**Product brief: six-axis industrial robot arm, 50 kg**

**Who needs it**
- Machine builders who put a loading robot into their own cells. They want one unit with its stand and gripper, ready to bolt down.
- It carries fixture trays between machines and tables that stand all round it.

**Targets**
- Payload 50 kg, tool included; load moment 200 N m about the wrist's bend axis.
- Reach 2,061 mm to the wrist centre; a full circle of turn.
- Speed: turn 180°/s, shoulder and elbow 178°/s, roll and bend 250°/s, last axis 360°/s.
- Repeatability ±0.1 mm at full reach.
- Forearm and wrist, without tool cables, pass a 250 mm square machine window.
- Whole unit at most 1,100 kg, on a footprint of 1.2 × 1.4 m.

**Must fit**
- Tool face ISO 9409-1-80-6-M8.
- Robot foot: eight M20 on rectangles of 385 × 320 and 230 × 400 mm, 400 to 550 mm above the floor.
- Tray: 400 × 470 mm, 11 kg, lifted by a Ø44 post with a Ø54 collar. Tools change automatically.
- Our six-axis 200 V servo cabinet; 6 bar air and 20 signal lines to the tool.

**Environment and duty**
- Three shifts, coolant mist; wrist IP67, body IP54.
- ISO 10218-1: the turn axis has a stop that holds the stretched, loaded arm from full speed.
- Grease can be changed without opening a joint.

**Business**
- 1,000 a year. Price €38,000, cost below €24,000.
- We have machining, gear cutting, heat treatment, sheet metal, welding, moulding and paint shops, and buy from foundries, forges, extruders and drive makers.

The designer's answer:

**What the load asks of each joint**

The worst pose is the arm stretched level. 200 N m at the bend axis puts 50 kg at 0.41 m from it. I estimate the links at 100 kg (lower arm), 92 (elbow with motors and valves), 20 (forearm) and 15 (wrist).

- Shoulder: (100 × 0.4 + 92 × 0.97 + 20 × 1.5 + 15 × 1.95 + 50 × 2.33) × 9.81 ≈ 2,990 N m.
- Elbow: (50 × 1.46 + 15 × 1.08 + 20 × 0.65 + 92 × 0.1) × 9.81 ≈ 1,090 N m.
- Turn: no weight, but about 570 kg m² to speed up and stop.

**Arm layout**

1. **A plain serial arm.** A parallel link would move the elbow's motor and reducer, 27 kg, down to the shoulder. That saves 27 × 9.81 × 0.87 = 230 N m, 8% of the load, and costs a link, its bearings and backward reach. It loses. Lengths of 145 + 870 + √(210² + 1,025²) give 2,061 mm.

2. **Wrist motors behind the elbow.** A bend motor in line with its reducer needs 175 + 60 mm, plus 18 for the far bearing and seal: 253 mm, too wide for the window. So three 0.9 kW motors stand on the elbow's back, and two of them drive through the forearm. Their cables then never cross the roll axis.

**Drives aimed at ±0.1 mm**

3. **Bought cycloidal reducers.** A planetary gearbox with 3 arcmin of play would give 1.8 mm at full reach. The cycloidal units also bring main bearings for the joint's moments. The turn joint sees the shoulder's peak of 7,690 N m plus 394 from the offset weight, against 12,000 allowed.

| Axis | Motor kW | Ratio | Rated / peak N m | Reducer rated N m |
|---|---|---|---|---|
| Turn | 3.0 | 126 | 1,880 / 4,700 | 3,100 |
| Shoulder | 3.7 | 163 | 3,080 / 7,690 | 3,100 |
| Elbow | 2.0 | 139 | 1,420 / 3,540 | 1,500 |
| Roll | 0.9 | 88 | 380 / 940 | 490 |
| Bend | 0.9 | 81 | 350 / 870 | 410 |
| Twist | 0.9 | 56 | 240 / 600 | 245 |

The reducers allow 2.5 times their rating at peak, as the motors do.

4. **A hollow turn axis.** With the motor on the axis, the harness would have to loop round the outside for a full circle. I set the motor 96 mm aside (20 and 76 teeth, module 2) and lead the harness up the middle, in an acetal liner of 46 mm bore. No weight preloads this axis, so both meshes are matched to 0.08 mm of backlash: (0.08/32/54 + 0.08/76/33.2) × 2,061 = 0.16 mm, or ±0.08.

**Stopping after a full circle**

5. **A tipping latch.** Two 60 mm buffers on a fixed post at 256 mm radius would alone take 27° out of the circle. Instead, the head's dog tips a latch 17° either way onto a buffer, and the range is ±180°. The arm carries ½ × 570 × 3.14² = 2.8 kJ, and the rotor adds to it. A 60 × 74 × 60 mm polyurethane block takes 266 cm³ × 12 J = 3.2 kJ.

**Iron below, aluminium above**

6. **Lower arm: ductile iron.** It is carried on one side and bows outward between its joints. Aluminium of the same section would bend more than twice as far. Mid-arm is a box of about 173 × 110 mm with 12 mm walls; even the shoulder's full peak gives only about 35 MPa, so stiffness decides.

7. **Elbow, forearm and wrist: cast A356**, because their weight hangs far out. The forearm's waist, Ø90 with a Ø72 core, bears about 510 N m from the static load, or 12 MPa.

8. **Sand casting for all but one small steel housing.** At 1,000 a year, dies for castings of this size would eat into the cost aim. Sand asks for draft, cores that can be held, and milled faces wherever parts must seal or line up.

9. **Pedestal: laser-cut S235, welded.** Four 10 mm walls make a 410 mm square column, cheaper than a casting of that size. The robot's foot stands 475 mm up. The 25 mm floor plate sets the anchors 880 × 810 mm apart.

**Two drives through one slim forearm**

10. **Shafts inside each other.** A Ø25 tube drives bend, and a Ø15 shaft inside it drives twist. Held only at its ends, 884 mm apart, the inner shaft would whirl at about 2,300 rpm if pinned; it runs at 3,340. A bronze bush in the tube cuts the long span to 684 mm and lifts that to about 3,850.

11. **Straight bevel gears.** Lapped spiral pairs run quieter, but the cost aim picks straight teeth that ordinary mills can cut. All eight bevel gears are case-hardened and superfinished, and shims set their backlash.

12. **Wrist.** The bend reducer sits on one side and a 6912 bearing on the other. A slanting shaft under a separate cover takes the twist drive round to the flange.

**Lines and tool**

13. The motor harness lies in open saddles, with free loops at shoulder and elbow. Tool lines run in a carrier outside the forearm, with loops of 1,280 and 1,100 mm for roll and bend. User lines are 23 wires and one air hose as far as the elbow.

14. A bought changer bolts to the flange through a turned aluminium adapter. From it a bought three-jaw gripper hangs on laser-cut aluminium plates. Chamfered fingers catch the tray post's collar.

**Making**
- Castings: sand cast, then milled; where the shape allows, seats that must line up are bored in one holding. The small idler housing is investment cast in steel.
- Gears: 16MnCr5, turned, hobbed or milled, hardened, superfinished, ground on the fits.
- Long shafts: sawn from ground bar and hollow shafting.
- Brackets: laser-cut, bent where needed.
- Bought: motors, reducers, bearings, seals, connectors, valves, changer, gripper.

**Assembly and service**
1. Weld the pedestal; bolt on the base; fit buffers and latch.
2. Fit turn reducer, liner, centre gear and head, then the turn motor.
3. Fit shoulder reducer, lower arm and shoulder motor, then the elbow.
4. Build the wrist onto the forearm at the bench. Join it to the roll reducer, slide on the bend and twist drive wheels, and close the gear case.
5. Fit the wrist motors; lay the harness in its saddles; close the connector plate.
6. Add valves, carrier and tool.

Grease goes in and out through plugs.

**Check against the brief**
- Payload and load moment: not shown; shoulder 2,990 of 3,080 N m, a margin of only 3% that rests on estimated masses. The links must be weighed, and lightened if they come out heavier.
- Reach 2,061 mm and full circle: met.
- Speeds: the ratios allow 180, 178, 250 and 360°/s, with the shoulder motor at 4,845 of 5,000 rpm. Holding them with the arm stretched isn't shown: lifting it then takes 2,990 × 3.11 / 0.8 = 11.6 kW from a 3.7 kW motor. The motors' torque at speed must be worked out from their curves, then tested.
- Repeatability: to be tested; the turn gears alone use ±0.08 mm, so the reducers' lost motion must first be worked out against the ±0.02 left.
- Window: met, 211 × 160 mm in 250 × 250, once the tool cables' clamps and plates are off too.
- Mass: met by estimate, 965 of 1,100 kg. Footprint: met, 1.0 × 1.2 m of 1.2 × 1.4.
- Foot height (475 mm, in 400 to 550), foot pattern (385 × 320 and 230 × 400 mm), tool face (six M8 on Ø80), tray (fingers open to Ø64 round its Ø54 collar), tool change and air: met.
- Cabinet: six 200 V motors suit it, but its drives' ratings are still to be asked for; the shoulder motor takes 28 A, 70 at peak.
- Signals: missed at the tool. 23 wires reach the valve box on the elbow, but seven valves share them, and the cable from there to the changer has 8 cores. Before release, wires, the 23-pin sockets, cable and the changer's signal module must carry 20 lines to the tool besides the valves' own, and the stiffer lines must be run through full roll, bend and twist.
- IP67: to be tested. IP54: missed; the base is open underneath and through the cable liner, with the battery board and socket backs inside. Both openings must be sealed, then the body tested.
- Three shifts: life is still to be worked out for reducers, bearings, gears, castings and moving lines.
- Turn stop: missed; I estimate 3.0 to 3.3 kJ against 3.2. At the upper figure it fails even without the motor's push, so before release both buffers must be widened past 3,300 / 12 = 275 cm³, plus an allowance to be worked out for the motor's push, and hold the loaded arm from full speed. Their well in the base must widen with them, as they already all but fill it when squeezed.
- Grease: met, though the twist reducer's plug needs the tool changer off.
- Cost: not costed; it must be, against €24,000.
- Other stops: The shoulder's and elbow's buffers hold the stretched, loaded arm only from about 80% of full speed. Before release they need 1 / 0.8² ≈ 1.6 times the volume, and more for the motors' push, on seats checked for the higher force, and a test at full speed. The elbow's, hemmed in by hub, arm and wrist motors, can only grow longer, from 50 to at least 80 mm: at 137 mm radius that costs about 12° of travel at each end, and such slim blocks must not buckle.

The model doesn't have these changes yet: it still shows the signal lines to the tool, the base's openings, the buffers of all three joints and the turn buffers' well as they were before them.

Trade-offs I accept:
- Straight bevels, and gears left with their quenching distortion, will be louder and wear sooner than lapped or ground ones. Whether they last three shifts stays open.
- The turn motor's shaft carries about 1 kN of side load at peak torque, if its maker allows that; the limit is yet to be checked.

design.py (build123d, millimetres) builds the pieces and their assembly, and ends with product, the parts list, where each made piece names the folder of its shop programs. Its other words: bodies: what moves as one, the first standing still; joins: how the copies of a body hold; joints: a tree, each at 0 in the pose drawn; stops: copies that meet at the end of a range; couples: gears, screws, belts and cables; followers: pushed along until they touch; order: each copy with the way it comes from, and how far; show: about six seconds of the product at work; stands: false if it is held, hung or bolted down; mounted: what a wall, door or bench holds; pushed: stays until it is moved on; yearly: how many are made in a year; spec: the ratings, loads, sizes and flows of such a product; drives: what moves each axis; tools: tool points with their payload; harnesses: wires and cables with their ends, holds and runs, cut to length. Part 1 of 5:

FILE: design.py
"""Six-axis handling robot, 50 kg payload and 2,061 mm reach, on its pedestal, with tool changer and gripper.

The axes are S (turn), L (shoulder), U (elbow), R (roll), B (bend) and T (twist).
Each link is drawn about its own axis: x forward, y to the robot's left, z up.
"""
import math
from bisect import bisect
from collections import defaultdict, namedtuple
from functools import cache
from itertools import accumulate

from build123d import *


# ---------------------------------------------------------------- how sizes are written down
# A turned shape along z: from z0, each step is (diameter, z where it ends); a pair of diameters is a cone.
Round = namedtuple("Round", "z0 outside inside fits relief", defaults=((), (), None))  # relief: (diameter, z0) of the undercut at the end of a blind keyway
# Machined features go in from a plane whose normal points out of the metal.
Facing = namedtuple("Facing", "name plane")
Seat = namedtuple("Seat", "name plane steps fits points", defaults=((), ((0, 0),)))  # steps: (diameter, depth)
Holes = namedtuple("Holes", "name plane points d depth thread head reamed pitch", defaults=(0, None, False, 0))
Groove = namedtuple("Groove", "name plane d top depth points", defaults=(((0, 0),),))  # in a seat's wall
Teeth = namedtuple("Teeth", "module count z0 z1 thin", defaults=(0.05,))  # thin: what comes off each tooth for backlash, in modules
Bevel = namedtuple("Bevel", "count cone face")  # origin in the heel's pitch circle, apex toward +z
Keyway = namedtuple("Keyway", "d w z0 z1")  # in a shaft or bore of diameter d, on the +x side
Strip = namedtuple("Strip", "t path y0 y1")  # bent sheet: (x, z) corners of one face, the metal to their left
Motor = namedtuple("Motor", "name kw square flange spigot pcd screw stack rear length shaft reach key tap kg")
Reducer = namedtuple("Reducer", "name nm kg flange pilot carrier back case rim discs face bore cranks sun gear pins output")
Output = namedtuple("Output", "tilt bearing seal sides")  # allowed tilting moment; the two main bearings; outside and width of the lip seals, and the ends that have one
Clamp = namedtuple("Clamp", "d plane")  # a cable clamp's foot lies on the plane, its bundle runs along the plane's x
Bolting = namedtuple("Bolting", "points d length sunk", defaults=(0,))


def polar(r, angle):
    return (r * math.cos(math.radians(angle)), r * math.sin(math.radians(angle)))


def ring(pcd, count, start=0.0):
    return [polar(pcd / 2, start + 360 * k / count) for k in range(count)]


def corners(x, y):
    return [(x, y), (-x, y), (-x, -y), (x, -y)]


def both_sides(half):
    """An outline that is symmetric about its first axis."""
    return [*half, *((u, -v) for u, v in reversed(half) if v)]


def facing(way, x=0.0, y=0.0, z=0.0):
    """The plane through a point that looks along an axis. Its own x is the link's x, or y if it looks along x."""
    normal = Vector(*(float(way[1] == axis) for axis in "xyz")) * (1 if way[0] == "+" else -1)
    return Plane((x, y, z), x_dir=(0, 1, 0) if way[1] == "x" else (1, 0, 0), z_dir=normal)


PITCH = {3: 0.5, 4: 0.7, 5: 0.8, 6: 1, 8: 1.25, 10: 1.5, 12: 1.75, 20: 2.5}
CLEARANCE = {3: 3.4, 4: 4.5, 5: 5.5, 6: 6.6, 8: 9, 10: 11, 12: 13.5, 20: 22}
CAP_HEAD = {3: (5.5, 2.5), 4: (7, 3), 5: (8.5, 4), 6: (10, 5), 8: (13, 6), 10: (16, 8), 12: (18, 10), 20: (30, 17)}  # ISO 4762: head, key
LEAD_IN = 0.5
DRAFT = 1.5
PRESS, TIGHT = 0.02, 0.04  # interference of ground hubs and seats, and of bored ones
RING_FIT = 0.01  # interference of a thin ball bearing's ring; only one ring of each bearing has any
RELIEF = 3  # width of the undercut that a slotting tool runs out into
SHIM_T = 0.5
SLIP = 0.04  # clearance of spigots, off the shaft
DIAMOND_HEADS = {5: (1, 0.03), 6: (1, 0.03), 8: (1.6, 0.06), 12: (2.5, 0.1)}  # of diamond pins, by diameter: width of the two lands, and clearance


def spigot(d):
    """Large spigots need more."""
    return d - (SLIP if d <= 100 else 0.1 if d <= 300 else 0.2)


def tapped(name, plane, points, d, thread):
    return Holes(name, plane, points, d, thread + 2 * PITCH[d], thread)


def cleared(name, plane, bolting, depth):
    head = (CAP_HEAD[bolting.d][0] + 1, bolting.sunk) if bolting.sunk else None
    return Holes(name, plane, bolting.points, CLEARANCE[bolting.d], depth, head=head)


TRUNK, ARM_BUNDLE, CARRIER = 26, 20, 56  # what the saddles take up to the head and beyond it, and across the tool's cable carrier
CLAMP_FOOT, CLAMP_RISE = 3, 11


def clamp_bolts(d):
    return Bolting([(-19, 0), (19, 0)], *((4, 8) if d == ARM_BUNDLE else (6, 10)))


def clamp_holes(clamp, deep=9):
    return tapped("cable clamp screws", clamp.plane, *clamp_bolts(clamp.d)[:2], deep)


def grease_port(plane, depth):
    """Each gear room has two: one to fill it, and one to let the old grease out."""
    return Holes("grease port", plane, [(0, 0)], 10, depth, 12, pitch=1)


# ---------------------------------------------------------------- axes
SHOULDER_X, SHOULDER_Z = 145, 540
LOWER_ARM = 870
ELBOW_RISE = 210
FOREARM = 1025
WRIST = 175
POSE = {"S": -90, "L": 22, "U": -38, "R": -14, "B": 61, "T": 7}
TRAVEL = {"S": (-180, 180), "L": (-90, 135), "U": (-80, 206), "R": (-360, 360), "B": (-125, 125), "T": (-360, 360)}
# S, L and U meet buffers of hard polyurethane behind both ends of their ranges. It takes 12 J a cm3 when squeezed by 45%
OVERTRAVEL, BUFFERS = 1, {"S": (60, 74, 60), "L": (42, 80, 50), "U": (28, 36, 50)}  # the two sides of the foot, and the height
SPEED = {"S": 180, "L": 178, "U": 178, "R": 250, "B": 250, "T": 360}
PAYLOAD_KG = 50

# ---------------------------------------------------------------- motors and reducers
S_MOTOR = Motor("S motor", 3.0, 180, 18, 114.3, 200, 12, 100, 183, 215, 35, 40, 10, 8, 21)
L_MOTOR = Motor("L motor", 3.7, 180, 18, 114.3, 200, 12, 110, 193, 225, 35, 40, 10, 8, 24)
U_MOTOR = Motor("U motor", 2.0, 130, 12, 110, 145, 8, 112, 173, 205, 24, 35, 8, 8, 11)
WRIST_MOTOR = Motor("Wrist motor", 0.9, 130, 12, 110, 145, 8, 82, 143, 175, 19, 32, 6, 6, 7.5)
MOTOR_RPM, MOTOR_PEAK = (1500, 5000), 2.5  # rated and top speed; peak over rated torque, which is also what the reducers allow
SPIGOT_HIGH = 3
ENCODER_D, SOCKET_HIGH, SOCKET_FLANGE = 84, 12, 1
PLUGS = {"Large power plug": (40, 46, 48, 62), "Power plug": (23, 28, 40, 46), "Signal plug": (12, 16, 26, 28), "Brake plug": (8, 13, 26, 28)}  # thread, body, elbow's height, tail

# No weight preloads S, so its gears are roll-tested and matched to 0.08 of backlash in each mesh: 0.08 each way at full reach
S_THIN = 0.02

# Two-stage cycloidal units along z, the carrier's face toward +z
S_REDUCER = Reducer("S reducer", 3100, 64, 370, 320, 290, 142, (144, 245), (185, 217), (178, 214), 259, [(54, 216), (60, 238), (242, 259)], 3, 52, Teeth(2, 32, 240, 254, S_THIN), 54,
                    Output(12000, (270, 308, 16), (310, 8), (1, -1)))
L_REDUCER = Reducer("L reducer", 3100, 43, 336, 280, 245, -30, (-30, 52), (0, 30), (-6, 28), 58, [(50, 58)], 3, 16, Teeth(2, 53, -43, -32), 49,
                    Output(7000, (228, 268, 14), (270, 8), (1,)))
U_REDUCER = Reducer("U reducer", 1500, 16, 234, 190, 160, -22, (-22, 39), (0, 24), (-5, 19), 45, [(36, 45)], 3, 20, Teeth(1.5, 46, -33, -24), 60,
                    Output(3900, (152, 182, 10), (180, 8), (1,)))
R_REDUCER = Reducer("R reducer", 490, 5.5, 172, 140, 116, -12, (-12, 31), (0, 18), (-1, 15), 36, [(32, 36)], 2, 28, Teeth(1.5, 28, -23, -14), 60,
                    Output(1760, (102, 132, 10), (130, 5), (1,)))
B_REDUCER = Reducer("B reducer", 410, 4.8, 158, 124, 100, -106, (-102.5, -62), (-86, -76), (-91, -75), -46, [(10, -75), (11, -71), (14, -64), (64, -46)], 2, 17, Teeth(1, 21, -63, -53), 50,
                    Output(1100, (96, 118, 7), (112, 4), (1, -1)))
T_REDUCER = Reducer("T reducer", 245, 2.4, 126, 100, 88, -10, (-10, 24.5), (0, 14), (-1, 13), 28, [(14, -3), (11, -1), (10, 28)], 2, 17, Teeth(1, 31, -17, -11), 30,
                    Output(780, (74, 95, 7), (96, 4), (1,)))
# Grease passes through the two wrist reducers and leaves by a plug in the middle of the carrier
B_OUTLET, T_OUTLET = grease_port(facing("-z", z=B_REDUCER.back), 15), grease_port(facing("+z", z=T_REDUCER.face), 15)
# The S reducer's grease leaves under its lower main bearing, through the case and a plug in the base; an O-ring above and one below seal the way
S_DRAIN_D, S_DRAIN_Z, S_LOWER_RING_Z = 6, 157, 148.5
S_CASE_BOLTS = Bolting(ring(347, 12, 15), 12, 55)
S_CARRIER_BOLTS = Bolting([polar(133, a) for a in (*range(22, 62, 13), *range(186, 307, 12))], 12, 45)
L_CASE_BOLTS = Bolting(ring(310, 16, 11.25), 12, 35, 13)
L_CARRIER_BOLTS = Bolting(ring(210, 18, 10), 12, 45)
U_CASE_BOLTS = Bolting(ring(212, 16, 11.25), 10, 40, 10)
U_CARRIER_BOLTS = Bolting(ring(136, 12, 15), 12, 35)
R_CASE_BOLTS = Bolting(ring(157, 16, 11.25), 6, 35)
R_CARRIER_BOLTS = Bolting(ring(84, 8, 22.5), 8, 65, 9)
B_CASE_BOLTS = Bolting([polar(70, a + b) for a in range(0, 360, 90) for b in (-15, 15)], 6, 30, 11)
B_CARRIER_BOLTS = Bolting(ring(82, 16, 11.25), 6, 60, 10)
T_CASE_BOLTS = Bolting(ring(116, 12, 15), 5, 25)
T_CARRIER_BOLTS = Bolting(ring(64, 12, 15), 6, 16, 8)
T_CARRIER_PIN, SMALL_PIN = (20, 0), (6, 16)
O_RING_CORD, O_RING_WIDE, O_RING_DEEP = 3, 3.9, 2.4
BEARINGS = {"6210": (50, 90, 20), "6812": (60, 78, 10), "6810": (50, 65, 7), "32913": (65, 90, 17), "32909": (45, 68, 15), "32005": (25, 47, 15), "6003": (17, 35, 10),
            "6912": (60, 85, 13), "6808": (40, 52, 7), "6905": (25, 42, 9), "6004": (20, 42, 12), "6902": (15, 28, 7), "6001": (12, 28, 8), "687": (7, 14, 5)}
OPEN_BEARING, SEALED_BEARINGS = "6902", ("6912",)
CIRCLIPS = {60: (57, 2, 7.4, 5.8, 2.5, 7.5), 50: (47, 2, 6.9, 5.1, 2.5, 6.3), 45: (42.5, 1.75, 6.7, 4.7, 2.5, 5.6),  # DIN 471: groove, thickness, lug, back, plier hole, gap
            25: (24, 1.2, 4.4, 3, 2, 4.2), 20: (19, 1.2, 4, 2.6, 2, 3.6), 15: (14.3, 1, 3.6, 2.2, 1.7, 3)}  # the groove for 25 is 0.1 over the standard's
SNAP_RINGS = {"SW 40": (38.5, 43.1, 1.5), "SB 52": (48.9, 53.5, 1.5), "SB 85": (80.2, 87, 2.5)}  # without lugs, for shafts and for bores, as fitted: inside, outside, thickness
SHIMS = {45: (55, 1), 37: (41.8, SHIM_T), 15: (21, SHIM_T), 12: (18, SHIM_T)}  # by bore: outside, thickness


def reducer_seat(r, depth):
    """Steps of the bore that takes a reducer's pilot, with the O-ring's recess at its mouth."""
    return [(r.pilot + 2 * O_RING_WIDE, O_RING_DEEP), (r.pilot, depth)]


def snap_groove(size, plane, floor):
    _, d, thick = SNAP_RINGS[size]
    return Groove("snap ring groove", plane, d, floor - thick - 0.1, floor)


def motor_bolts(m, length):
    return Bolting(ring(m.pcd, 4, 45), m.screw, length)


# ---------------------------------------------------------------- pedestal
FLOOR_PLATE, SOLE_PLATE, PLATE_T = (-600, 400, -600, 600), 690, 25
PEDESTAL, PEDESTAL_WALL, PEDESTAL_HIGH = 410, 10, 400
PEDESTAL_HOLE, PEDESTAL_HOLES_Z = 148, (119, 293)
TOP_PLATE, TOP_T, TOP_HOLE = (420, 440), PLATE_T - 0.5, 250
MOUNT_Z = 2 * PLATE_T + PEDESTAL_HIGH + TOP_T
SOLE_BOLTS = Bolting([*corners(295, 295), *ring(590, 4)], 20, 55)
ANCHORS, ANCHOR_D = both_sides([(FLOOR_PLATE[0] + 60, 405), (FLOOR_PLATE[1] - 60, 405)]), 22  # for the site's M20 anchors, with room for washer, nut and socket
FOOT_BOLTS = Bolting([*corners(192.5, 160), *corners(115, 200)], 20, 60)
FOOT_PINS, FOOT_PIN = [(-153, 195), (-153, -195)], (12, 40)
WASHER_M20, SPRING_WASHER_M20 = (21, 37, 3), (20.2, 30.6, 4.5)

# ---------------------------------------------------------------- base
FOOT, FOOT_T, FOOT_R, FOOT_SCALLOP = 455, 30, 55, 14
BASE_PARTING = 15
DRUM_R = (196, 184)
DRUM_TOP = S_REDUCER.rim[0]
DRUM_ROOM = [(0, -1), (70, -1), (70, 16), (176, 16), (169, 114), (155, 134), (155, DRUM_TOP + 1), (0, DRUM_TOP + 1)]
RIB_R, RIB_T, RIB_TOP = (226, 208), 26, 170
BOX_REAR, BOX_FRONT, BOX_HALF, BOX_TOP, BOX_NECK_TOP, BOX_WALL = FOOT / 2 - 608, -212, 132, 213, 170, 12
BOX_OPENING, BOX_MID_Z = (216, 150), 113
CONNECTOR_FACE = facing("-x", BOX_REAR, 0, BOX_MID_Z)
CONNECTOR_BOLTS = Bolting([*corners(118, 60), *corners(60, 86)], 6, 16)
BASE_CLAMP_X, BASE_CLAMP_Z = -125, 30
DRAINS = corners(90, 90)
BASE_CLAMP = Clamp(TRUNK, facing("+z", BASE_CLAMP_X, 0, BASE_CLAMP_Z))
# S turns a full circle, so its stop is a latch that stands in a well of the connector box: the head's dog tips it over, either way, onto a buffer
LATCH_X, LATCH_Z, LATCH_SWING = -256, 95, 17
LATCH_LONG, LATCH_WIDE, LATCH_T, LATCH_PIN = 137, 40, BUFFERS["S"][0], (16, 100)
LATCH_CUTS = [Holes("pivot hole", facing("+z", z=LATCH_T), [(0, 0)], LATCH_PIN[0] + 0.5, LATCH_T)]
S_BUFFER_AT = (79, LATCH_WIDE / 2 + BUFFERS["S"][2])  # the middle of its foot, along and across the lying latch
WELL_WIDE, WELL_WALL, WELL_SEAT, WELL_FLOOR, WELL_ROOF, WELL_DRAIN = 76, 16, (36, 122), 70, BOX_TOP - 10, 8
WELL_SLOT, WELL_RIM, WELL_UNDERSIDE = LATCH_T + 2, 102, 96  # the latch's slot, its ends in the roof, and the top of the harness's way under the buffers
WELL_BACK = facing("-x", LATCH_X - WELL_WIDE / 2 - WELL_WALL, 0, LATCH_Z)
BOX_TOP_HOLES = both_sides([(-338, 62), (-338, 87)])
BOX_BLIND = [tapped("accessory holes", facing("+z", z=BOX_TOP), BOX_TOP_HOLES, 8, 7)]  # a boss under each keeps the connector box shut
# The protective earth lands on a stud of the base, on a bare boss behind the connector plate; foot and pedestal are bolted together on bare faces
EARTH_BOSS, BASE_EARTH, EARTH_STUD = 26, facing("-x", WELL_BACK.origin.X - 5, 10, 170), (6, 25)
FLANGE_NUT = (10, 6, 14.2, 1.1)  # across flats, height, flange and its thickness
S_OUTLET = grease_port(facing("-y", y=-DRUM_R[1] - 3, z=S_DRAIN_Z), 15)
BASE_CUTS = [
    Facing("mounting face", facing("-z")),
    Facing("reducer face", facing("+z", z=DRUM_TOP)),
    Seat("reducer seat", facing("+z", z=DRUM_TOP), reducer_seat(S_REDUCER, 43), [S_REDUCER.pilot]),
    Seat("spot faces", facing("+z", z=FOOT_T + 2), [(40, 2)], points=FOOT_BOLTS.points),
    tapped("reducer screws", facing("+z", z=DRUM_TOP), S_CASE_BOLTS.points, 12, 27),
    cleared("foot bolts", facing("-z"), FOOT_BOLTS, FOOT_T + 2),
    Holes("pin holes", facing("-z"), FOOT_PINS, FOOT_PIN[0], FOOT_T + 3, reamed=True),
    Holes("drain holes", facing("-z"), DRAINS, 8, 17),
    Holes("well drain", facing("-z", LATCH_X, 0, BASE_PARTING), [(0, 0)], WELL_DRAIN, WELL_FLOOR - BASE_PARTING + 1),
    Holes("latch pin", WELL_BACK, [(0, 0)], LATCH_PIN[0], WELL_WIDE + 2 * WELL_WALL + 1, reamed=True),
    *BOX_BLIND,
    tapped("connector plate screws", CONNECTOR_FACE, CONNECTOR_BOLTS.points, 6, 14),
    tapped("earth stud", BASE_EARTH, [(0, 0)], EARTH_STUD[0], 12),
    clamp_holes(BASE_CLAMP), S_OUTLET, Holes("grease way", S_OUTLET.plane, [(0, 0)], S_DRAIN_D, 29)]

# ---------------------------------------------------------------- turning head
DISC_R, DISC_Z = 237, (255, 285)
HUMP_R, HUMP_TOP = (115, 98), 305
PAD_X, PAD_Y, PAD_WIDE, PAD_Z, PAD_HOLES_Z = 100, 227, 30, (258, 334), (278, 318)
TAB_ANGLE, TAB, TAB_T = 172, [(225, 70), (256, 32)], 12
STOP_HOLES = [polar(207, a) for a in (*range(75, 106, 15), *range(135, 226, 15))]
DOG = [(205, DISC_Z[0]), (238, 217), (276, 217), (276, 258), (236, DISC_Z[1] - 6), (205, DISC_Z[1] - 6)]  # the dog of the S stop, cast on the front of the disc
# The L buffers stand on two blocks of the disc: the arm's back lands on one, and a dog on its front meets the other
L_SEATS = [Pos(-42, -183, 366.25) * Rot(Y=16), Pos(135, -154, 310) * Rot(Z=-DRAFT) * Rot(Y=90)]
L_BLOCKS = [((-26, 26, -42, 42), 96), ((-24, 28, -42, 42), 42)]  # the face of each, and how far it reaches behind
FORK_X, FORK_Y, FORK_T = (SHOULDER_X + 24, SHOULDER_X + 56), (-26, -62), 20
S_PINION, S_WHEEL = Teeth(2, 20, -191, -173, S_THIN), Teeth(2, 76, 272, 286, S_THIN)
TOWER_XY = polar(S_PINION.module * (S_PINION.count + S_WHEEL.count) / 2, 118)
TOWER_R, TOWER_BLOCK_Z, TOWER_TOP, TOWER_RIB = 66, 422, 446, 14
TOWER_BOSSES, TOWER_BOSS_Y = [(32, 385), (24, 346)], 80  # diameter and height of the grease ports' bosses
DECK, DECK_TOP = (-2, PAD_X + 8, 142, 182, 6), 328  # it ties the tower to the front lifting pad
S_SEAT_T = 14
S_BEARING, S_BEARING_TOP = "6210", 334  # a size that the boring head can seat
S_BEARING_Z, FLOAT = 312, 1  # it stands next to the pinion's teeth; the motor locates the input gear, so the outer ring floats
GEAR_ROOM_D, GEAR_ROOM_TOP, TUBE_TOP = 172, 292, 298
CHEEK_R, CHEEK_Y = 178, (-14, -90)
CHEEK_WEB = [(48, 280), (222, 280), (236, 330), (300, 460), (20, 440), (48, 370)]
CHEEK_WALL = 22
SHROUD = [(196, 280), (216, 280), (222, 322), (290, 430), (304, 480), (286, 480), (272, 436), (202, 326)]
SHROUD_Y = 78
L_MOTOR_Y, L_ROOM_Y, L_CASE_Y = 30, -28, -74
TOWER_FACE = facing("+z", *TOWER_XY, TOWER_TOP)
L_MOTOR_FACE = facing("+y", SHOULDER_X, L_MOTOR_Y, SHOULDER_Z)
L_CASE_FACE = facing("-y", SHOULDER_X, L_CASE_Y, SHOULDER_Z)
L_RECESS = L_CASE_Y - CHEEK_Y[1]
HEAD_PORTS = [*(grease_port(facing("+y", TOWER_XY[0], TOWER_XY[1] + TOWER_BOSS_Y, z), 36) for _, z in TOWER_BOSSES), grease_port(facing("+z", -10, -68, HUMP_TOP), 15),
              grease_port(facing("+y", SHOULDER_X + 52, CHEEK_Y[0], SHOULDER_Z + 112), 18)]
HEAD_CUTS = [
    Seat("carrier seat", facing("-z", z=DISC_Z[0]), [(S_REDUCER.carrier, S_REDUCER.face - DISC_Z[0])], [S_REDUCER.carrier]),
    Seat("cable tube seat", facing("-z", z=GEAR_ROOM_TOP), [(60 - 2 * TIGHT, TUBE_TOP - GEAR_ROOM_TOP), (54, HUMP_TOP - GEAR_ROOM_TOP + 16)], [60 - 2 * TIGHT]),
    Facing("tower face", TOWER_FACE),
    Seat("S motor seat", TOWER_FACE, [(110, 17)], [110]),
    Seat("input bearing seat", facing("+z", *TOWER_XY, S_BEARING_TOP), [(BEARINGS[S_BEARING][1], S_BEARING_TOP - S_BEARING_Z + FLOAT)], [BEARINGS[S_BEARING][1]]),
    tapped("S motor screws", TOWER_FACE, ring(S_MOTOR.pcd, 4, 45), 12, 30),
    Holes("carrier screws", facing("-z", z=S_REDUCER.face), [(x, -y) for x, y in S_CARRIER_BOLTS.points], CLEARANCE[12], DISC_Z[1] - S_REDUCER.face + 1),
    Seat("reducer seat", L_CASE_FACE.offset(L_RECESS), [(L_REDUCER.flange + 2, L_RECESS), *((d, L_RECESS + z) for d, z in reducer_seat(L_REDUCER, 31))], [L_REDUCER.pilot]),
    tapped("reducer screws", L_CASE_FACE, L_CASE_BOLTS.points, 12, 22),
    Facing("L motor face", L_MOTOR_FACE),
    Seat("L motor seat", facing("-y", SHOULDER_X, L_ROOM_Y, SHOULDER_Z), [(L_MOTOR.spigot, L_MOTOR_Y - L_ROOM_Y + 4)]),
    Seat("lead-in of the L motor seat", L_MOTOR_FACE, [(L_MOTOR.spigot, 1)], [L_MOTOR.spigot]),
    tapped("L motor screws", L_MOTOR_FACE, ring(L_MOTOR.pcd, 4, 45), 12, 26),
    *(tapped("lifting pads", Plane((0, side * PAD_Y, 0), (-side, 0, 0), (0, side, 0)), [(x, z) for x in (-PAD_X, PAD_X) for z in PAD_HOLES_Z], 12, 20) for side in (1, -1)),
    tapped("travel stop holes", facing("+z", z=DISC_Z[1]), STOP_HOLES, 12, 18),
    Holes("zero-mark holes", facing("+z", z=DISC_Z[0] + TAB_T), [polar(246, TAB_ANGLE - 5)], 8, TAB_T),
    Holes("zero-mark holes", facing("+y", sum(FORK_X) / 2, FORK_Y[0], SHOULDER_Z + CHEEK_R + 18), [(0, 0)], 8, FORK_Y[0] - FORK_Y[1] + FORK_T),
    tapped("switch holes", facing("+y", SHOULDER_X, CHEEK_Y[0], SHOULDER_Z), [polar(160, a) for a in (-45, -112.5, -135)], 10, 14),
    *HEAD_PORTS]

# ---------------------------------------------------------------- lower arm
ARM_PARTING, ARM_WALL = -200, 12
ARM_ROWS = [(z, x0, x1, y0, y1, (n, 4), ARM_PARTING) for z, x0, x1, y0, y1, n in [
    (10, -158, 158, -222, -150, 4), (90, -148, 142, -240, -126, 4), (170, -124, 114, -256, -112, 4), (250, -102, 96, -270, -116, 4), (330, -92, 88, -279, -142, 5),
    (420, -88, 86, -284, -170, 5), (520, -87, 86, -285, -175, 5), (620, -88, 87, -282, -173, 5), (700, -92, 90, -272, -163, 4), (780, -96, 96, -243, -154, 4), (850, -94, 94, -210, -154, 4)]]
ARM_LIE = Plane((0, 0, 0), x_dir=(0, 0, 1), z_dir=(0, 1, 0))
U_CASE_Y = -81
ArmHub = namedtuple("ArmHub", "z r rim face floor recess pocket widest crown slope")
L_HUB = ArmHub(0, 170, -107, L_CASE_Y - L_REDUCER.face, -158, 294, 290, ARM_PARTING, -212, 20)
U_HUB = ArmHub(LOWER_ARM, 122, -108, U_CASE_Y - U_REDUCER.face, -145, 202, 176, -162, -198, 32)
HUB_PILOT = 4
CORE_HOLE, CORE_HOLES_Z = 70, (318, 596)
ARM_PADS_Z, ARM_PAD_X, ARM_PAD_Y = (226, 706), -108, (-184, -262)
ARM_LUGS = [([(48, 222), (112, 222), (112, 272), (48, 272)], -96), ([(70, 716), (118, 722), (146, 752), (132, 786), (70, 790)], -152)]
# The lug under the upper hub is the zero mark and the dog of the U stop: (y, distance from the axis), and its thickness. Its chamfer passes the wrist motors
U_DOG, U_DOG_T = [(U_HUB.rim, 112), (U_HUB.rim, 134), (-126, 152), (-175, 152), (-175, 112)], 28
L_DOG, L_DOG_Y = [(183.8, 360), (183.8, 290), (258, 308), (258, 340)], -114  # in the head's x and z, as it meets its buffer
ARM_RIB = (-66, -52, 672, 730, 6)
ARM_BOSS_Y, ARM_BOSSES_Z, ARM_BOSS_X = -290, (300, 600), -5
ARM_BOSS_FACE = facing("-y", ARM_BOSS_X, ARM_BOSS_Y)
GUARD_BOLTS = Bolting([(x, z) for x in (-28, 28) for z in ARM_BOSSES_Z], 8, 16)
ARM_PORTS = [grease_port(facing("-y", 0, hub.floor - 2, hub.z), hub.face - hub.floor + 3) for hub in (L_HUB, U_HUB)]
ARM_CUTS = [
    *(cut for hub, reducer, bolts in ((L_HUB, L_REDUCER, L_CARRIER_BOLTS), (U_HUB, U_REDUCER, U_CARRIER_BOLTS)) for cut in (
        Seat("carrier seat", facing("+y", 0, hub.face + HUB_PILOT, hub.z), [(reducer.carrier, HUB_PILOT)], [reducer.carrier]),
        Seat("spot faces", facing("-y", 0, hub.floor - 2, hub.z), [(22, 2)], points=bolts.points),
        cleared("carrier screws", facing("+y", 0, hub.face, hub.z), bolts, hub.face - hub.floor + 3))),
    Facing("guard bosses", ARM_BOSS_FACE),
    tapped("guard screws", ARM_BOSS_FACE, GUARD_BOLTS.points, 8, 16),
    tapped("accessory pads", facing("-x", ARM_PAD_X - 12), [(y, -ARM_PADS_Z[0]) for y in (-200, -248)], 8, 16),
    tapped("accessory pads", facing("-x", ARM_PAD_X), [(y, -ARM_PADS_Z[1]) for y in (-200, -248)], 8, 16),
    tapped("switch dog holes", facing("+y", y=ARM_LUGS[0][1]), [(x, -247) for x in (64, 96)], 8, 14),
    *ARM_PORTS]

# ---------------------------------------------------------------- elbow
BARREL_R, BARREL_Y, BARREL_ROOM = 125, (-20, -97), (180, -40)
U_SEAT_T = 25
BARREL_STEP, BARREL_BOSS = (112, -72), (26, -42)  # behind its rim the barrel is smaller, with a boss for each of the reducer's screws
BARREL_RIBS, BARREL_RIB = (140, 205, 250), [(90, -22), (106, -22), (BARREL_R + 7, -60), (BARREL_R + 7, -78), (90, -78)]
RIM_HOLES = [tapped("switch dog holes", Plane(Rot(Y=-a) * facing("+x", BARREL_R, -88).location), [(0, 0)], 5, 9) for a in (212, 227, 242)]
# The U buffers stand on the two sides of a haunch between strut and gear case
U_BUFFER_R, U_BUFFER_Y, HAUNCH_Y, HAUNCH_TOP = 137.5, -128, -146, [(180, 134), (140, 134)]
HAUNCH_POCKET = [(131, 58), (152, 55), (162, 114), (146, 114), (125, 72)]  # cored out to walls of 14
U_SEATS = [Rot(Y=90 + end + side * OVERTRAVEL) * Pos(U_BUFFER_R, U_BUFFER_Y, -side * (U_DOG_T / 2 + BUFFERS["U"][2])) * Rot(X=90 - 90 * side) for side, end in zip((-1, 1), TRAVEL["U"])]
GEARBOX_X, GEARBOX_FLOOR, GEARBOX_WALL = (95, 190), 117, 10
GEARBOX = [(-146, -86), (146, -86), (146, 58), (69, 189), (-69, 189), (-146, 58)]  # about the forearm's axis
GEARBOX_R = 18
R_PINION, R_WHEEL = Teeth(2, 50, -91, -75), Teeth(2, 72, 171, 185)
B_PINION, B_WHEEL = Teeth(2, 40, -59, -45), Teeth(2, 40, 141, 153)
T_PINION, T_WHEEL = Teeth(2, 40, -41, -20), Teeth(2, 40, 116, 128)
WRIST_MOTORS = {axis: polar(p.module * (p.count + w.count) / 2, angle) for axis, p, w, angle in (("R", R_PINION, R_WHEEL, 90), ("B", B_PINION, B_WHEEL, -8), ("T", T_PINION, T_WHEEL, 188))}
LID_BOLTS = Bolting([(side * y, z) for y, z in ((108, -75), (133, 55), (62, 177), (64, -75)) for side in (1, -1)], 8, 30, 38)  # the last pair keeps the joint shut under the R reducer
LID_PINS, LID_PIN = [(104, 108), (-104, 108)], (8, 20)  # they set the centre distances of the three motor gears
STRUT_YZ = [(-97, -70), (-20, -70), (96, 128), (-97, 128)]
STRUT_XZ = [(72, -70), (100, -70), (118, -38), (188, 112), (188, 128), (72, 128)]
STRUT_WALL, WINDOW, WINDOW_AT = 15, (48, 72), (124, 63, 72)
# Beside the reducer the strut's wall widens into the gear case, and under the T motor a gusset ties its back to the barrel
STRUT_FLARE = [(BARREL_Y[1] + y, z) for y, z in ((0, 88), (STRUT_WALL, 88), (STRUT_WALL, 125), (-12, 125))]
STRUT_GUSSET, STRUT_GUSSET_Y = [(14, 100), (84, 60), (84, 120), (14, 120)], (BARREL_Y[1] + 2, -36)
U_MOTOR_FACE = facing("+y", y=BARREL_Y[0])
U_CASE_FACE = facing("-y", y=U_CASE_Y)
U_RECESS = U_CASE_Y - BARREL_Y[1]
WRIST_MOTOR_FACE = facing("-x", GEARBOX_X[0], 0, ELBOW_RISE)
LID_FACE = facing("+x", GEARBOX_X[1], 0, ELBOW_RISE)
SIDE_FACE = facing("+y", y=GEARBOX[1][0])
SIDE_BOLTS = Bolting([(x, -z) for x in (145, 175) for z in (215, 250)], 6, 16)
TOP_FACE = facing("+z", z=ELBOW_RISE + GEARBOX[3][1] + 3)
SHELF_BOLTS = Bolting([(x, y) for x in (128, 160) for y in (-35, 35)], 6, 16)
ELBOW_PORTS = [grease_port(facing("-x", -BARREL_R - 5, -50), 44), grease_port(facing("-y", 160, -GEARBOX[1][0], 225), 14), grease_port(facing("+y", 160, GEARBOX[1][0], 165), 14)]
ELBOW_BLIND = [tapped("side bracket screws", SIDE_FACE, SIDE_BOLTS.points, 6, 12), tapped("shelf screws", TOP_FACE, SHELF_BOLTS.points, 6, 12)]
T_BEARING_X = 101
ELBOW_CUTS = [
    Seat("reducer seat", U_CASE_FACE.offset(U_RECESS), [(U_REDUCER.flange + 2, U_RECESS), *((d, U_RECESS + z) for d, z in reducer_seat(U_REDUCER, 23))], [U_REDUCER.pilot]),
    tapped("reducer screws", U_CASE_FACE, U_CASE_BOLTS.points, 10, 29),
    Facing("U motor face", U_MOTOR_FACE),
    Seat("U motor seat", facing("-y", y=BARREL_ROOM[1]), [(120, BARREL_Y[0] - BARREL_ROOM[1] + 4)]),
    Seat("lead-in of the U motor seat", U_MOTOR_FACE, [(120, 1)], [120]),
    tapped("U motor screws", U_MOTOR_FACE, ring(U_MOTOR.pcd, 4, 45), 8, 23),
    Facing("wrist motor face", WRIST_MOTOR_FACE),
    Seat("wrist motor seats", WRIST_MOTOR_FACE, [(WRIST_MOTOR.spigot, GEARBOX_FLOOR - GEARBOX_X[0] + 1)], [WRIST_MOTOR.spigot], [(y, -z) for y, z in WRIST_MOTORS.values()]),
    tapped("wrist motor screws", WRIST_MOTOR_FACE, [(y + u, v - z) for y, z in WRIST_MOTORS.values() for u, v in ring(WRIST_MOTOR.pcd, 4, 45)], 8, 15),
    Facing("lid face", LID_FACE),
    Seat("T shaft bearing seat", facing("+x", GEARBOX_FLOOR, 0, ELBOW_RISE), [(88, 4), (35, GEARBOX_FLOOR - T_BEARING_X + 1)], [35]),
    tapped("lid screws", LID_FACE, LID_BOLTS.points, 8, 19),
    Holes("pin holes", LID_FACE, LID_PINS, LID_PIN[0], LID_PIN[1] / 2, reamed=True),
    *ELBOW_BLIND, *ELBOW_PORTS, *RIM_HOLES]
LID_TOP, HUB_BLEND, R_CASE_X = 234, 8, 264
LID_BOLT_X = LID_TOP + HUB_BLEND  # the counterbores go in through the hub's blend
LID_WALL, LID_BLEND, LID_BOSS = 18, 5, 112  # the front wall carries the forearm, and blends into the rim and the bearings' boss
R_BEARINGS_X = (187, 210)
R_CASE_FACE = facing("+x", R_CASE_X)
LID_CLAMPS = [Clamp(ARM_BUNDLE, Plane((LID_TOP, -112, 10), (0, 0, 1), (1, 0, 0))), Clamp(ARM_BUNDLE, Plane((LID_TOP, 0, 140), (0, 1, 0), (1, 0, 0)))]
LID_BLIND = [clamp_holes(c, 6.5) for c in LID_CLAMPS]
R_INLET = grease_port(Plane(Rot(X=45) * facing("-y", 246, -88.5).location), 24)  # into the room of the R reducer's gears
LID_CUTS = [
    Facing("joint face", facing("-x", GEARBOX_X[1])),
    Seat("rear bearing seat", facing("-x", GEARBOX_X[1]), [(90 - TIGHT, 14), (82, 17)], [90 - TIGHT]),  # as deep as the 32913's cup, with its shoulder and the room for its cage
    Holes("pin holes", facing("-x", GEARBOX_X[1]), [(y, -z) for y, z in LID_PINS], LID_PIN[0], LID_PIN[1] / 2 + 2, reamed=True),
    Facing("reducer face", R_CASE_FACE),
    Seat("reducer and bearing seats", R_CASE_FACE, [*reducer_seat(R_REDUCER, 13), (134, 27), (68 - TIGHT, R_CASE_X - R_BEARINGS_X[1]), (62, 61)], [R_REDUCER.pilot, 68 - TIGHT]),
    tapped("reducer screws", R_CASE_FACE, R_CASE_BOLTS.points, 6, 19),
    cleared("lid screws", facing("+x", LID_BOLT_X), LID_BOLTS, LID_BOLT_X - GEARBOX_X[1]),
    *LID_BLIND, R_INLET]

# ---------------------------------------------------------------- forearm, about the wrist centre
FOREARM_ROOT_X = 355 - FOREARM
FOREARM_ROOT = [(73, FOREARM_ROOT_X), (72, -600), (68, -592), (52, -588)]  # (radius, x)
FOREARM_ROWS = [(x, -h, h, y0, y1, n, 0) for x, h, y0, y1, n in [
    (-640, 58, -58, 58, 2), (-585, 56, -56, 56, 2), (-520, 48, -48, 48, 2.1), (-455, 45, -45, 45, 2.3), (-340, 47, -47, 47, 2.5),
    (-230, 48, -48, 46, 2.8), (-135, 41, -47, 33, 3.5), (-75, 39, -46, 32, 4), (-15, 39, -44, 31, 4)]]
FOREARM_LIE = Plane((0, 0, 0), x_dir=(1, 0, 0), z_dir=(0, 1, 0))
FOREARM_ROOM = [(48, FOREARM_ROOT_X - 1), (46, -590), (39, -520), (36, -455), (38, -240), (21, -140), (21, 60)]
KNUCKLE_R, KNUCKLE_Y = 52, (B_REDUCER.face, 33)
FOREARM_PADS_X, FOREARM_PAD_Z = (-405, -215), 66
FOREARM_PAD_HOLES = [(x + u, 0) for x in FOREARM_PADS_X for u in (-12, 12)]
ROOT_CIRCLE, ROOT_ANGLES, ROOT_POCKET = 126, range(15, 360, 30), (18, 34)
FOREARM_BOLTS, FOREARM_BOLT_X = Bolting([polar(ROOT_CIRCLE / 2, a) for a in ROOT_ANGLES], 8, 85), -602
HEAD_SEATS = Seat("seats of the root screws", facing("+x", FOREARM_ROOT[-1][1]), [(63, FOREARM_ROOT[-1][1] - FOREARM_BOLT_X)], points=[polar(86.5, a) for a in ROOT_ANGLES])  # milled scallops
TRUNNION_BOLTS = Bolting([polar(25.5, a) for a in (65, 115, 245, 295)], 4, 30)
PINION_BEARINGS_X, PINION_SEAL, PINION_SEAL_X, END_CAP = (-54, -40), (36, 47, 7), -65, (60, 7, 35.5)
KNUCKLE_END = facing("+x", KNUCKLE_R)
PINION_SEAT = [(END_CAP[0], END_CAP[2]), (54, PINION_BEARINGS_X[1] + 4), (52, PINION_BEARINGS_X[0]), (49, PINION_BEARINGS_X[0] - 3), (PINION_SEAL[1], PINION_SEAL_X)]
FOREARM_PORTS = [grease_port(facing(way, z=z), 26) for way, z in (("+z", KNUCKLE_R), ("-z", -KNUCKLE_R))]
FOREARM_CUTS = [
    Facing("root face", facing("-x", FOREARM_ROOT_X)),
    Seat("root register", facing("-x", FOREARM_ROOT_X), [(108, 5)], [108]),
    cleared("root screws", facing("+x", FOREARM_BOLT_X), FOREARM_BOLTS, FOREARM_BOLT_X - FOREARM_ROOT_X),
    HEAD_SEATS,
    Facing("reducer face", facing("-y", y=KNUCKLE_Y[0])),
    Seat("bend gear and trunnion seats", facing("-y", y=KNUCKLE_Y[0]), [(70, 15), (68, 34), (43, KNUCKLE_Y[1] - KNUCKLE_Y[0] + 4)], [70, 43]),
    tapped("carrier screws", facing("-y", y=KNUCKLE_Y[0]), B_CARRIER_BOLTS.points, 6, 11.5),
    Facing("trunnion face", facing("+y", y=KNUCKLE_Y[1])),
    Seat("lead-in of the trunnion seat", facing("+y", y=KNUCKLE_Y[1]), [(43, 1)], [43]),
    tapped("trunnion screws", facing("+y", y=KNUCKLE_Y[1]), TRUNNION_BOLTS.points, 4, 11),
    Seat("pinion seat", KNUCKLE_END, [(d, KNUCKLE_R - x) for d, x in PINION_SEAT], [END_CAP[0], 52, PINION_SEAL[1]]),
    snap_groove("SB 52", KNUCKLE_END, KNUCKLE_R - PINION_BEARINGS_X[1]),
    tapped("accessory pads", facing("+z", z=FOREARM_PAD_Z), FOREARM_PAD_HOLES, 8, 16),
    *FOREARM_PORTS]

# ---------------------------------------------------------------- wrist, about its centre
PAN = both_sides([(128, 18), (112, 42), (60, 50), (-36, 50), (-52, 32)])
PAN_Y, PAN_FLOOR, PAN_LEDGE = (35, 64), 39, 52
T_CASE_X = 132
NOSE = [(26, 69), (63, 95), (63, T_CASE_X)]
NOSE_ROOM = [(25, 74), (46, 91), (46, T_CASE_X + 1)]
BRIDGE = both_sides([(122, 36), (100, 46), (83, 45), (69.5, 26)])
BEVEL_ROOM = both_sides([(114, 15), (106, 29), (78, 29), (74.5, 24)])
EAR_R, EAR_Y = 80, (-50, B_REDUCER.rim[1])
EAR_WEB = both_sides([(118, 26), (100, 48), (30, 73)])
COVER_BOLTS = Bolting(both_sides([(121, 0), (100, 36), (48, 41), (-34, 37)]), 5, 20, 8)
COVER_Y = (PAN_Y[1], 84, 105)
COVER_CROWN = [both_sides([(112, 12), (88, 30), (30, 35), (-22, 31), (-46, 14)]), both_sides([(74, 8), (62, 21), (30, 24), (0, 21), (-12, 9)])]
COVER_ROOM = [(COVER_Y[0] - 1, both_sides([(113, 13), (94, 28), (30, 32), (-18, 26), (-34, 12)])), (82, both_sides([(104, 10), (84, 25), (30, 29), (-16, 24), (-32, 11)])), (100.5, both_sides([(70, 6), (60, 17), (30, 20), (2, 17), (-8, 7)]))]
IDLER_BOLTS, IDLER_PINS, IDLER_PIN = Bolting(both_sides([(49.5, 24), (68.5, 24)]), 5, 16), both_sides([(59, 24)]), (5, 12)
LEDGE_Z = (18.5, 30.5)
SUPPORT_Y, SUPPORT_SEAL = 40.5, (70, 85, 5)
TRUNNION_TOP = SUPPORT_Y + BEARINGS["6912"][2]
COVER_FACE = facing("+y", y=PAN_Y[1])
T_CASE_FACE = facing("+x", T_CASE_X)
WRIST_PAD_FACE, WRIST_PAD = facing("-y", y=-80), (85, 109, -22, 22, 8)
WRIST_PAD_BOLTS = Bolting(both_sides([(97, 12)]), 8, 20)
WRIST_PORTS = [grease_port(facing(way, 104, 0, z), 20) for way, z in (("+z", NOSE[1][0]), ("-z", -NOSE[1][0]))]
WRIST_CUTS = [
    Facing("cover face", COVER_FACE),
    Seat("support bearing seat", facing("-y", y=PAN_Y[0]), [(85, PAN_Y[1] - PAN_Y[0] + 4)]),
    Seat("lead-in of the support bearing seat", COVER_FACE, [(85, 1)], [85]),
    snap_groove("SB 85", COVER_FACE, PAN_Y[1] - TRUNNION_TOP),
    tapped("cover screws", COVER_FACE, COVER_BOLTS.points, 5, 9.5),
    tapped("idler housing screws", facing("+y", y=PAN_LEDGE), IDLER_BOLTS.points, 5, 11.5),
    Holes("idler housing pins", facing("+y", y=PAN_LEDGE), IDLER_PINS, IDLER_PIN[0], IDLER_PIN[1] / 2, reamed=True),
    Facing("bend reducer face", facing("-y", y=EAR_Y[1])),
    Seat("bend reducer seat", facing("-y", y=EAR_Y[1]), [(B_REDUCER.pilot, EAR_Y[0] - EAR_Y[1] + 1)], [B_REDUCER.pilot]),
    tapped("bend reducer screws", facing("-y", y=EAR_Y[1]), B_CASE_BOLTS.points, 6, 14),
    Facing("accessory pad", WRIST_PAD_FACE),
    tapped("accessory pad screws", WRIST_PAD_FACE, WRIST_PAD_BOLTS.points, 8, 16),
    Facing("twist reducer face", T_CASE_FACE),
    Seat("twist reducer seat", T_CASE_FACE, reducer_seat(T_REDUCER, 25), [T_REDUCER.pilot]),
    tapped("twist reducer screws", T_CASE_FACE, T_CASE_BOLTS.points, 5, 13),
    *WRIST_PORTS]
COVER_CUTS = [Facing("joint face", facing("-y", y=COVER_Y[0])), cleared("cover screws", facing("+y", y=COVER_Y[1]), COVER_BOLTS, COVER_Y[1] - COVER_Y[0])]

# ---------------------------------------------------------------- gears, shafts and sleeves
# A turned piece: its shape, spur teeth, keyways in the bore, keyways on the shaft, bevel teeth, holes.
Turned = namedtuple("Turned", "shape teeth slots keys bevel cuts", defaults=((), (), (), None, ()))
KEY_HIGH = {4: 4, 6: 6, 8: 7, 10: 8}  # DIN 6885
BEVEL_MODULE, BEVEL_TIP, BEVEL_ROOT, BEVEL_BACK, BEVEL_PLAY = 3, 2.4, 3, 4, 0.07
HUB_END = -5  # of a gear on a motor's shaft, from the motor's flange


def tip(teeth):
    return teeth.module * (teeth.count + 2)


def sun(reducer, z0, z1):
    return reducer.gear._replace(count=reducer.sun, z0=z0, z1=z1)


def slot_top(way):
    return (way.d + KEY_HIGH[way.w]) / 2 + 0.2


def relief(way, z0):
    return math.ceil(2 * slot_top(way) + 0.5), z0


def motor_gear(motor, teeth, neck, screw_z, hole):
    """A gear that is keyed on a motor's shaft and drawn against its end by a screw whose head bears at screw_z."""
    sunk = [(CAP_HEAD[motor.tap][0] + 1, screw_z)] if screw_z > teeth.z0 else []
    slot = Keyway(motor.shaft, motor.key, RELIEF - motor.reach, HUB_END)
    shape = Round(teeth.z0, [(tip(teeth), teeth.z1), *neck], [*sunk, (hole, -motor.reach), (motor.shaft, HUB_END)], [motor.shaft, 50 + RING_FIT, 50, 42], relief(slot, -motor.reach))
    return Turned(shape, [teeth], [slot])


def apex(bevel):
    return BEVEL_MODULE * bevel.count / 2 / math.tan(math.radians(bevel.cone))


def on_back_cone(bevel, height, scale=1.0):
    """(radius, z) of the point so high over the pitch cone at the heel, drawn toward the apex by scale."""
    out, up = polar(height, bevel.cone)
    return scale * (BEVEL_MODULE * bevel.count / 2 + out), apex(bevel) - scale * (apex(bevel) - up)


def toe(bevel):
    return 1 - bevel.face * math.cos(math.radians(bevel.cone)) / apex(bevel)


def bevel_blank(bevel, z0, behind, bores, bore, fits, hub=None):
    """behind: the steps up to the back cone (the last is a bare diameter). The toe is dished, or carries a hub."""
    (back, z_back), (crown, z_crown) = on_back_cone(bevel, -BEVEL_BACK), on_back_cone(bevel, BEVEL_TIP)
    (top, z_top), (dish, z_dish) = on_back_cone(bevel, BEVEL_TIP, toe(bevel)), on_back_cone(bevel, -BEVEL_ROOT, toe(bevel))
    cones = [((2 * back, 2 * crown), z_crown), ((2 * crown, 2 * top), z_top)]
    if hub:
        return Round(z_back, [*cones, hub], [(bore, hub[1])], fits)
    return Round(z0, [*behind[:-1], (min(behind[-1], 2 * back), z_back), *cones], [*bores, (bore, round(z_dish - 0.3, 1)), (math.ceil(2 * dish), z_top)], fits)


S_JOURNAL_Z = S_BEARING_Z - TOWER_TOP - S_SEAT_T
S_INPUT_GEAR = motor_gear(S_MOTOR, S_PINION, [(34, S_JOURNAL_Z - 5), (50 + RING_FIT, S_JOURNAL_Z - 2.15), (47, S_JOURNAL_Z), (50 + RING_FIT, S_JOURNAL_Z + BEARINGS[S_BEARING][2]),
                                              (57, -30), (50, HUB_END)], -124, 10.5)
L_INPUT_GEAR = motor_gear(L_MOTOR, sun(L_REDUCER, -73, -60.5), [(26, -44), (52, HUB_END)], -64, 9)
U_INPUT_GEAR = motor_gear(U_MOTOR, sun(U_REDUCER, -63, -52.5), [(25, -40), (42, HUB_END)], -54, 9)
R_MOTOR_GEAR, B_MOTOR_GEAR, T_MOTOR_GEAR = (motor_gear(WRIST_MOTOR, teeth, [(34, HUB_END)], -41, 6.6) for teeth in (R_PINION, B_PINION, T_PINION))
S_SUN, R_SUN, B_SUN, T_SUN = sun(S_REDUCER, 239, 255), sun(R_REDUCER, 240.5, 251), sun(B_REDUCER, -39.5, -28.5), sun(T_REDUCER, 115, 121.5)
CENTRE_GEAR = Turned(Round(S_SUN.z0, [(tip(S_SUN), S_SUN.z1), (96, S_WHEEL.z0), (tip(S_WHEEL), S_WHEEL.z1)], [(78 - RING_FIT, 249), (73, 276), (78 - RING_FIT, S_WHEEL.z1)], [78 - RING_FIT]), [S_SUN, S_WHEEL])

TUBE_RING, TUBE_RING_Z = (57, 1.5), 227  # an O-ring keeps the grease out of the base
LINER_COLLAR_Z = (S_REDUCER.bore[0][1], 220)  # an acetal liner with flared ends keeps the trunk off the steel; the cable tube holds its collar down
CABLE_TUBE = Turned(Round(LINER_COLLAR_Z[1], [(60, TUBE_RING_Z - 1.1), (57.7, TUBE_RING_Z + 1.1), (60, S_SUN.z0 - 1), (65, S_SUN.z0), (60, S_WHEEL.z1), (57, S_WHEEL.z1 + 2.15), (60, TUBE_TOP)], [(54, TUBE_TOP)], [60]))
CABLE_LINER = Turned(Round(S_REDUCER.back - 2, [(53.7, LINER_COLLAR_Z[0]), (59.6, LINER_COLLAR_Z[1] - 0.1), (53.7, HUMP_TOP + 4)],
                           [((52, 48), 143), ((48, 46), 151), (46, HUMP_TOP - 7), ((46, 48), HUMP_TOP + 1), ((48, 52), HUMP_TOP + 4)]))
R_SUN_GEAR = Turned(Round(165, [(45 + PRESS, 168.25), (42.5, 170.1), (45 + PRESS, R_BEARINGS_X[1] + 15), (52, R_BEARINGS_X[1] + 17), (37, R_SUN.z0), (tip(R_SUN), R_SUN.z1)], [(30, R_SUN.z1)], [45 + PRESS]),
                    [R_SUN], keys=[Keyway(45, 8, 172, 186)])
# The R wheel is pressed home against this spacer and the front cone, so no press force passes through rollers; it is ground to the length that gives the pair 0.03 of preload
R_CONE_SPACER = (45.2, 52, R_BEARINGS_X[0] + 17, R_BEARINGS_X[1])
B_HUB_X = (156, 163)  # the B wheel runs in a 6810 right beside its teeth; the outer ring floats in the R wheel
R_DRIVE_WHEEL = Turned(Round(B_HUB_X[0], [(75, R_WHEEL.z0), (tip(R_WHEEL), R_WHEEL.z1), (72, R_BEARINGS_X[0]), (65 + PRESS, R_CONE_SPACER[2])], [(65, B_HUB_X[1] + 1), (61, R_WHEEL.z0), (45, R_CONE_SPACER[2])], [65 + PRESS, 65, 45]),
                       [R_WHEEL], [Keyway(45, 8, R_WHEEL.z0, R_CONE_SPACER[2])])
# These two wheels go on after the wrist is closed, so they slide onto their keys by hand; a screw holds each
B_DRIVE_WHEEL = Turned(Round(B_WHEEL.z0, [(tip(B_WHEEL), B_WHEEL.z1), (54, B_HUB_X[0]), (50 + RING_FIT, B_HUB_X[1])], [(25, B_HUB_X[1])], [25, 50 + RING_FIT]), [B_WHEEL], [Keyway(25, 4, B_WHEEL.z0, B_HUB_X[1])])
TUBE_THREAD = (20, 1, 6.5)  # diameter, pitch, length
TUBE_SCREW = Turned(Round(137, [(34, B_WHEEL.z0), (TUBE_THREAD[0], 149)], [(16, 149)]), cuts=[Holes("holes for the pin spanner", facing("-z", z=137), ring(26, 2), 3, 4)])
T_SHAFT_X, T_WHEEL_BOLT = 118, Bolting([(0, 0)], 6, 20, 7)
T_WHEEL_SLOT = Keyway(15, 4, T_SHAFT_X + RELIEF, 136)
T_DRIVE_WHEEL = Turned(Round(102, [(17 + RING_FIT, 111), (22, T_WHEEL.z0), (tip(T_WHEEL), T_WHEEL.z1), (30, 136)], [(11, 102 + T_WHEEL_BOLT.sunk), (CLEARANCE[6], T_SHAFT_X), (15, 136)],
                             [17 + RING_FIT, 15], relief(T_WHEEL_SLOT, T_SHAFT_X)), [T_WHEEL], [T_WHEEL_SLOT])
SEAL_RACE, SEAL_RACE_X = (25, 30, 17), 345
R_FACE_X = R_CASE_X + R_REDUCER.face
TUBE_BEARINGS_X = (R_FACE_X + 2, 330)  # the rear cone runs clear of the R reducer's carrier
# The hollow tube screw, at 12 N m, clamps wheel, spacers, both cones and the seal race against the B tube's circlip; the spacer between the cones is ground to the length that gives 0.02 of preload
BEARING_SPACER = (25.6, 28, B_HUB_X[1], TUBE_BEARINGS_X[0])
B_CONE_SPACER = (25.2, 30, TUBE_BEARINGS_X[0] + 15, TUBE_BEARINGS_X[1])
TUBE_CLIP_X = SEAL_RACE_X + SEAL_RACE[2]
B_TUBE_STEPS = [(25, TUBE_CLIP_X - 0.1), (24, TUBE_CLIP_X + CIRCLIPS[25][1]), (25, 970)]
B_TUBE_X, STEADY, STEADY_DEEP = 143 - FOREARM, (15, 18, 15), 170
B_TUBE_BORE = [(STEADY[1] + 0.5, B_TUBE_X + STEADY_DEEP - STEADY[2]), (STEADY[1], B_TUBE_X + STEADY_DEEP), (17, B_TUBE_STEPS[-1][1] - FOREARM)]
B_TUBE = Turned(Round(B_TUBE_X, [(d, x - FOREARM) for d, x in B_TUBE_STEPS], B_TUBE_BORE), keys=[Keyway(25, 4, 150.5 - FOREARM, 162.5 - FOREARM), Keyway(25, 4, -74, -60)],
                cuts=[Holes("thread for the tube screw", facing("-z", z=B_TUBE_X), [(0, 0)], TUBE_THREAD[0], 9.5, 7.5, pitch=TUBE_THREAD[1])])
# The T shaft is located at the wrist, by a circlip on each side of its two bearings; its rear bearing floats
T_BEARINGS_X = (-42, -28)
T_SHAFT_CLIPS_X = (T_BEARINGS_X[0] - CIRCLIPS[15][1], T_BEARINGS_X[1])
T_SHAFT = Turned(Round(T_SHAFT_X - FOREARM, [*(step for x in T_SHAFT_CLIPS_X for step in ((15, x - 0.1), (CIRCLIPS[15][0], x + CIRCLIPS[15][1]))), (15, -17)], (), [15]),
                 keys=[Keyway(15, 4, 122 - FOREARM, 136 - FOREARM), Keyway(15, 4, -26.5, -18.5)], cuts=[tapped("wheel screw", facing("-z", z=T_SHAFT_X - FOREARM), [(0, 0)], 6, 14)])

IDLER_SLANT, IDLER_APEX_Y = 30, 96
IDLER = Plane((0, IDLER_APEX_Y, 0), x_dir=(0, 0, 1), z_dir=(*polar(1, -IDLER_SLANT), 0))
IDLER_LENGTH, TWIST_APEX_X = (IDLER_APEX_Y / f(math.radians(IDLER_SLANT)) for f in (math.sin, math.tan))
B_PAIR = (16, 21)
B_CONE = math.degrees(math.atan2(*B_PAIR))
B_SMALL, B_LARGE = Bevel(B_PAIR[0], B_CONE, 8), Bevel(B_PAIR[1], 90 - B_CONE, 8)
MITRE, STEEP, SHALLOW = Bevel(13, 45, 6.5), Bevel(13, (90 - IDLER_SLANT) / 2, 7), Bevel(16, IDLER_SLANT / 2, 7)
# The pinion is located by its own bearings. The B tube slides in its keyed socket, 2 short of the floor, as the warm forearm grows
PINION_SLOT = Keyway(25, 4, -48.5, -24.5)
PINION_BLANK = bevel_blank(B_SMALL, PINION_SLOT.z0, [(PINION_SEAL[0], -26), (40 + RING_FIT, -24.1), (SNAP_RINGS["SW 40"][0], -22.5), (40 + RING_FIT, -8.5), 42],
                           [(25, PINION_SLOT.z1 + RELIEF), (24, -13.5), (23, -10.5)], 28 - RING_FIT, [PINION_SEAL[0], 40 + RING_FIT, 25, 24, 28 - RING_FIT])
B_BEVEL_PINION = Turned(PINION_BLANK._replace(relief=relief(PINION_SLOT, PINION_SLOT.z1)), slots=[PINION_SLOT], bevel=B_SMALL)
B_BEVEL_WHEEL = Turned(bevel_blank(B_LARGE, -46.5, [(7, B_SUN.z0), (tip(B_SUN), B_SUN.z1), (14, -19), (25, -17.3), (24, -16), (25, -7), 30], [], 0, [7, 25]), [B_SUN], bevel=B_LARGE)
MITRE_GEAR = Turned(bevel_blank(MITRE, -7.5, [23], [], 15 - PRESS, [15 - PRESS]), slots=[Keyway(15, 4, -7.5, 4)], bevel=MITRE)
STEEP_BEVEL_GEAR = Turned(bevel_blank(STEEP, -8.2, [20], [], 12 - PRESS, [12 - PRESS]), slots=[Keyway(12, 4, -8.2, 6)], bevel=STEEP)
SHALLOW_BEVEL_GEAR = Turned(bevel_blank(SHALLOW, 0, [], [], 12 - PRESS, [12 - PRESS], hub=(22, 12)), slots=[Keyway(12, 4, -2, 12)], bevel=SHALLOW)
CROSS_BEARINGS_Y = (27 + SHIM_T, 44)
CROSS_SHAFT = Turned(Round(17, [(15, CROSS_BEARINGS_Y[1] + 7), (18, 54 - SHIM_T), (12, 66.5)], (), [15, 12]), keys=[Keyway(15, 4, 18.5, 26.5), Keyway(12, 4, 57, 65)])
IDLER_SHAFT = Turned(Round(29.5, [(12, 82), (15, 101.4 - SHIM_T), (12, 114)], (), [12]), keys=[Keyway(12, 4, 32, 40), Keyway(12, 4, 104, 112)])
T_INPUT_SHAFT = Turned(Round(76, [(12, 88.7 + SHIM_T), (25, 91), (20, 103), (19, 104.3), (20, 106), (14, T_SUN.z0), (tip(T_SUN), T_SUN.z1), (7, 128.5)], (), [12, 20, 7]), [T_SUN], keys=[Keyway(12, 4, 77.5, 85.5)])
END_PLAY = 0.1  # the two bearing housings are shut in by their reducers, and must not keep them off their faces
B_BEARING_HOUSING = Turned(Round(-49, [(64 - SLIP, KNUCKLE_Y[0] + END_PLAY), (70 - SLIP, -31)], [(37, -40 - SHIM_T), (42 - RING_FIT, -31)], [42 - RING_FIT]),
                           cuts=[Holes("grease ways", facing("-z", z=-49), ring(53, 4, 45), 6, 18)])
T_BEARING_HOUSING = Turned(Round(89, [(50, 107), (T_REDUCER.pilot - SLIP, 122 - END_PLAY)], [(37, 91), (42 - RING_FIT, 111), (90, 122 - END_PLAY)], [42 - RING_FIT]),
                           cuts=[Holes("grease ways", facing("+z", z=111), ring(70, 4, 45), 8, 4)])
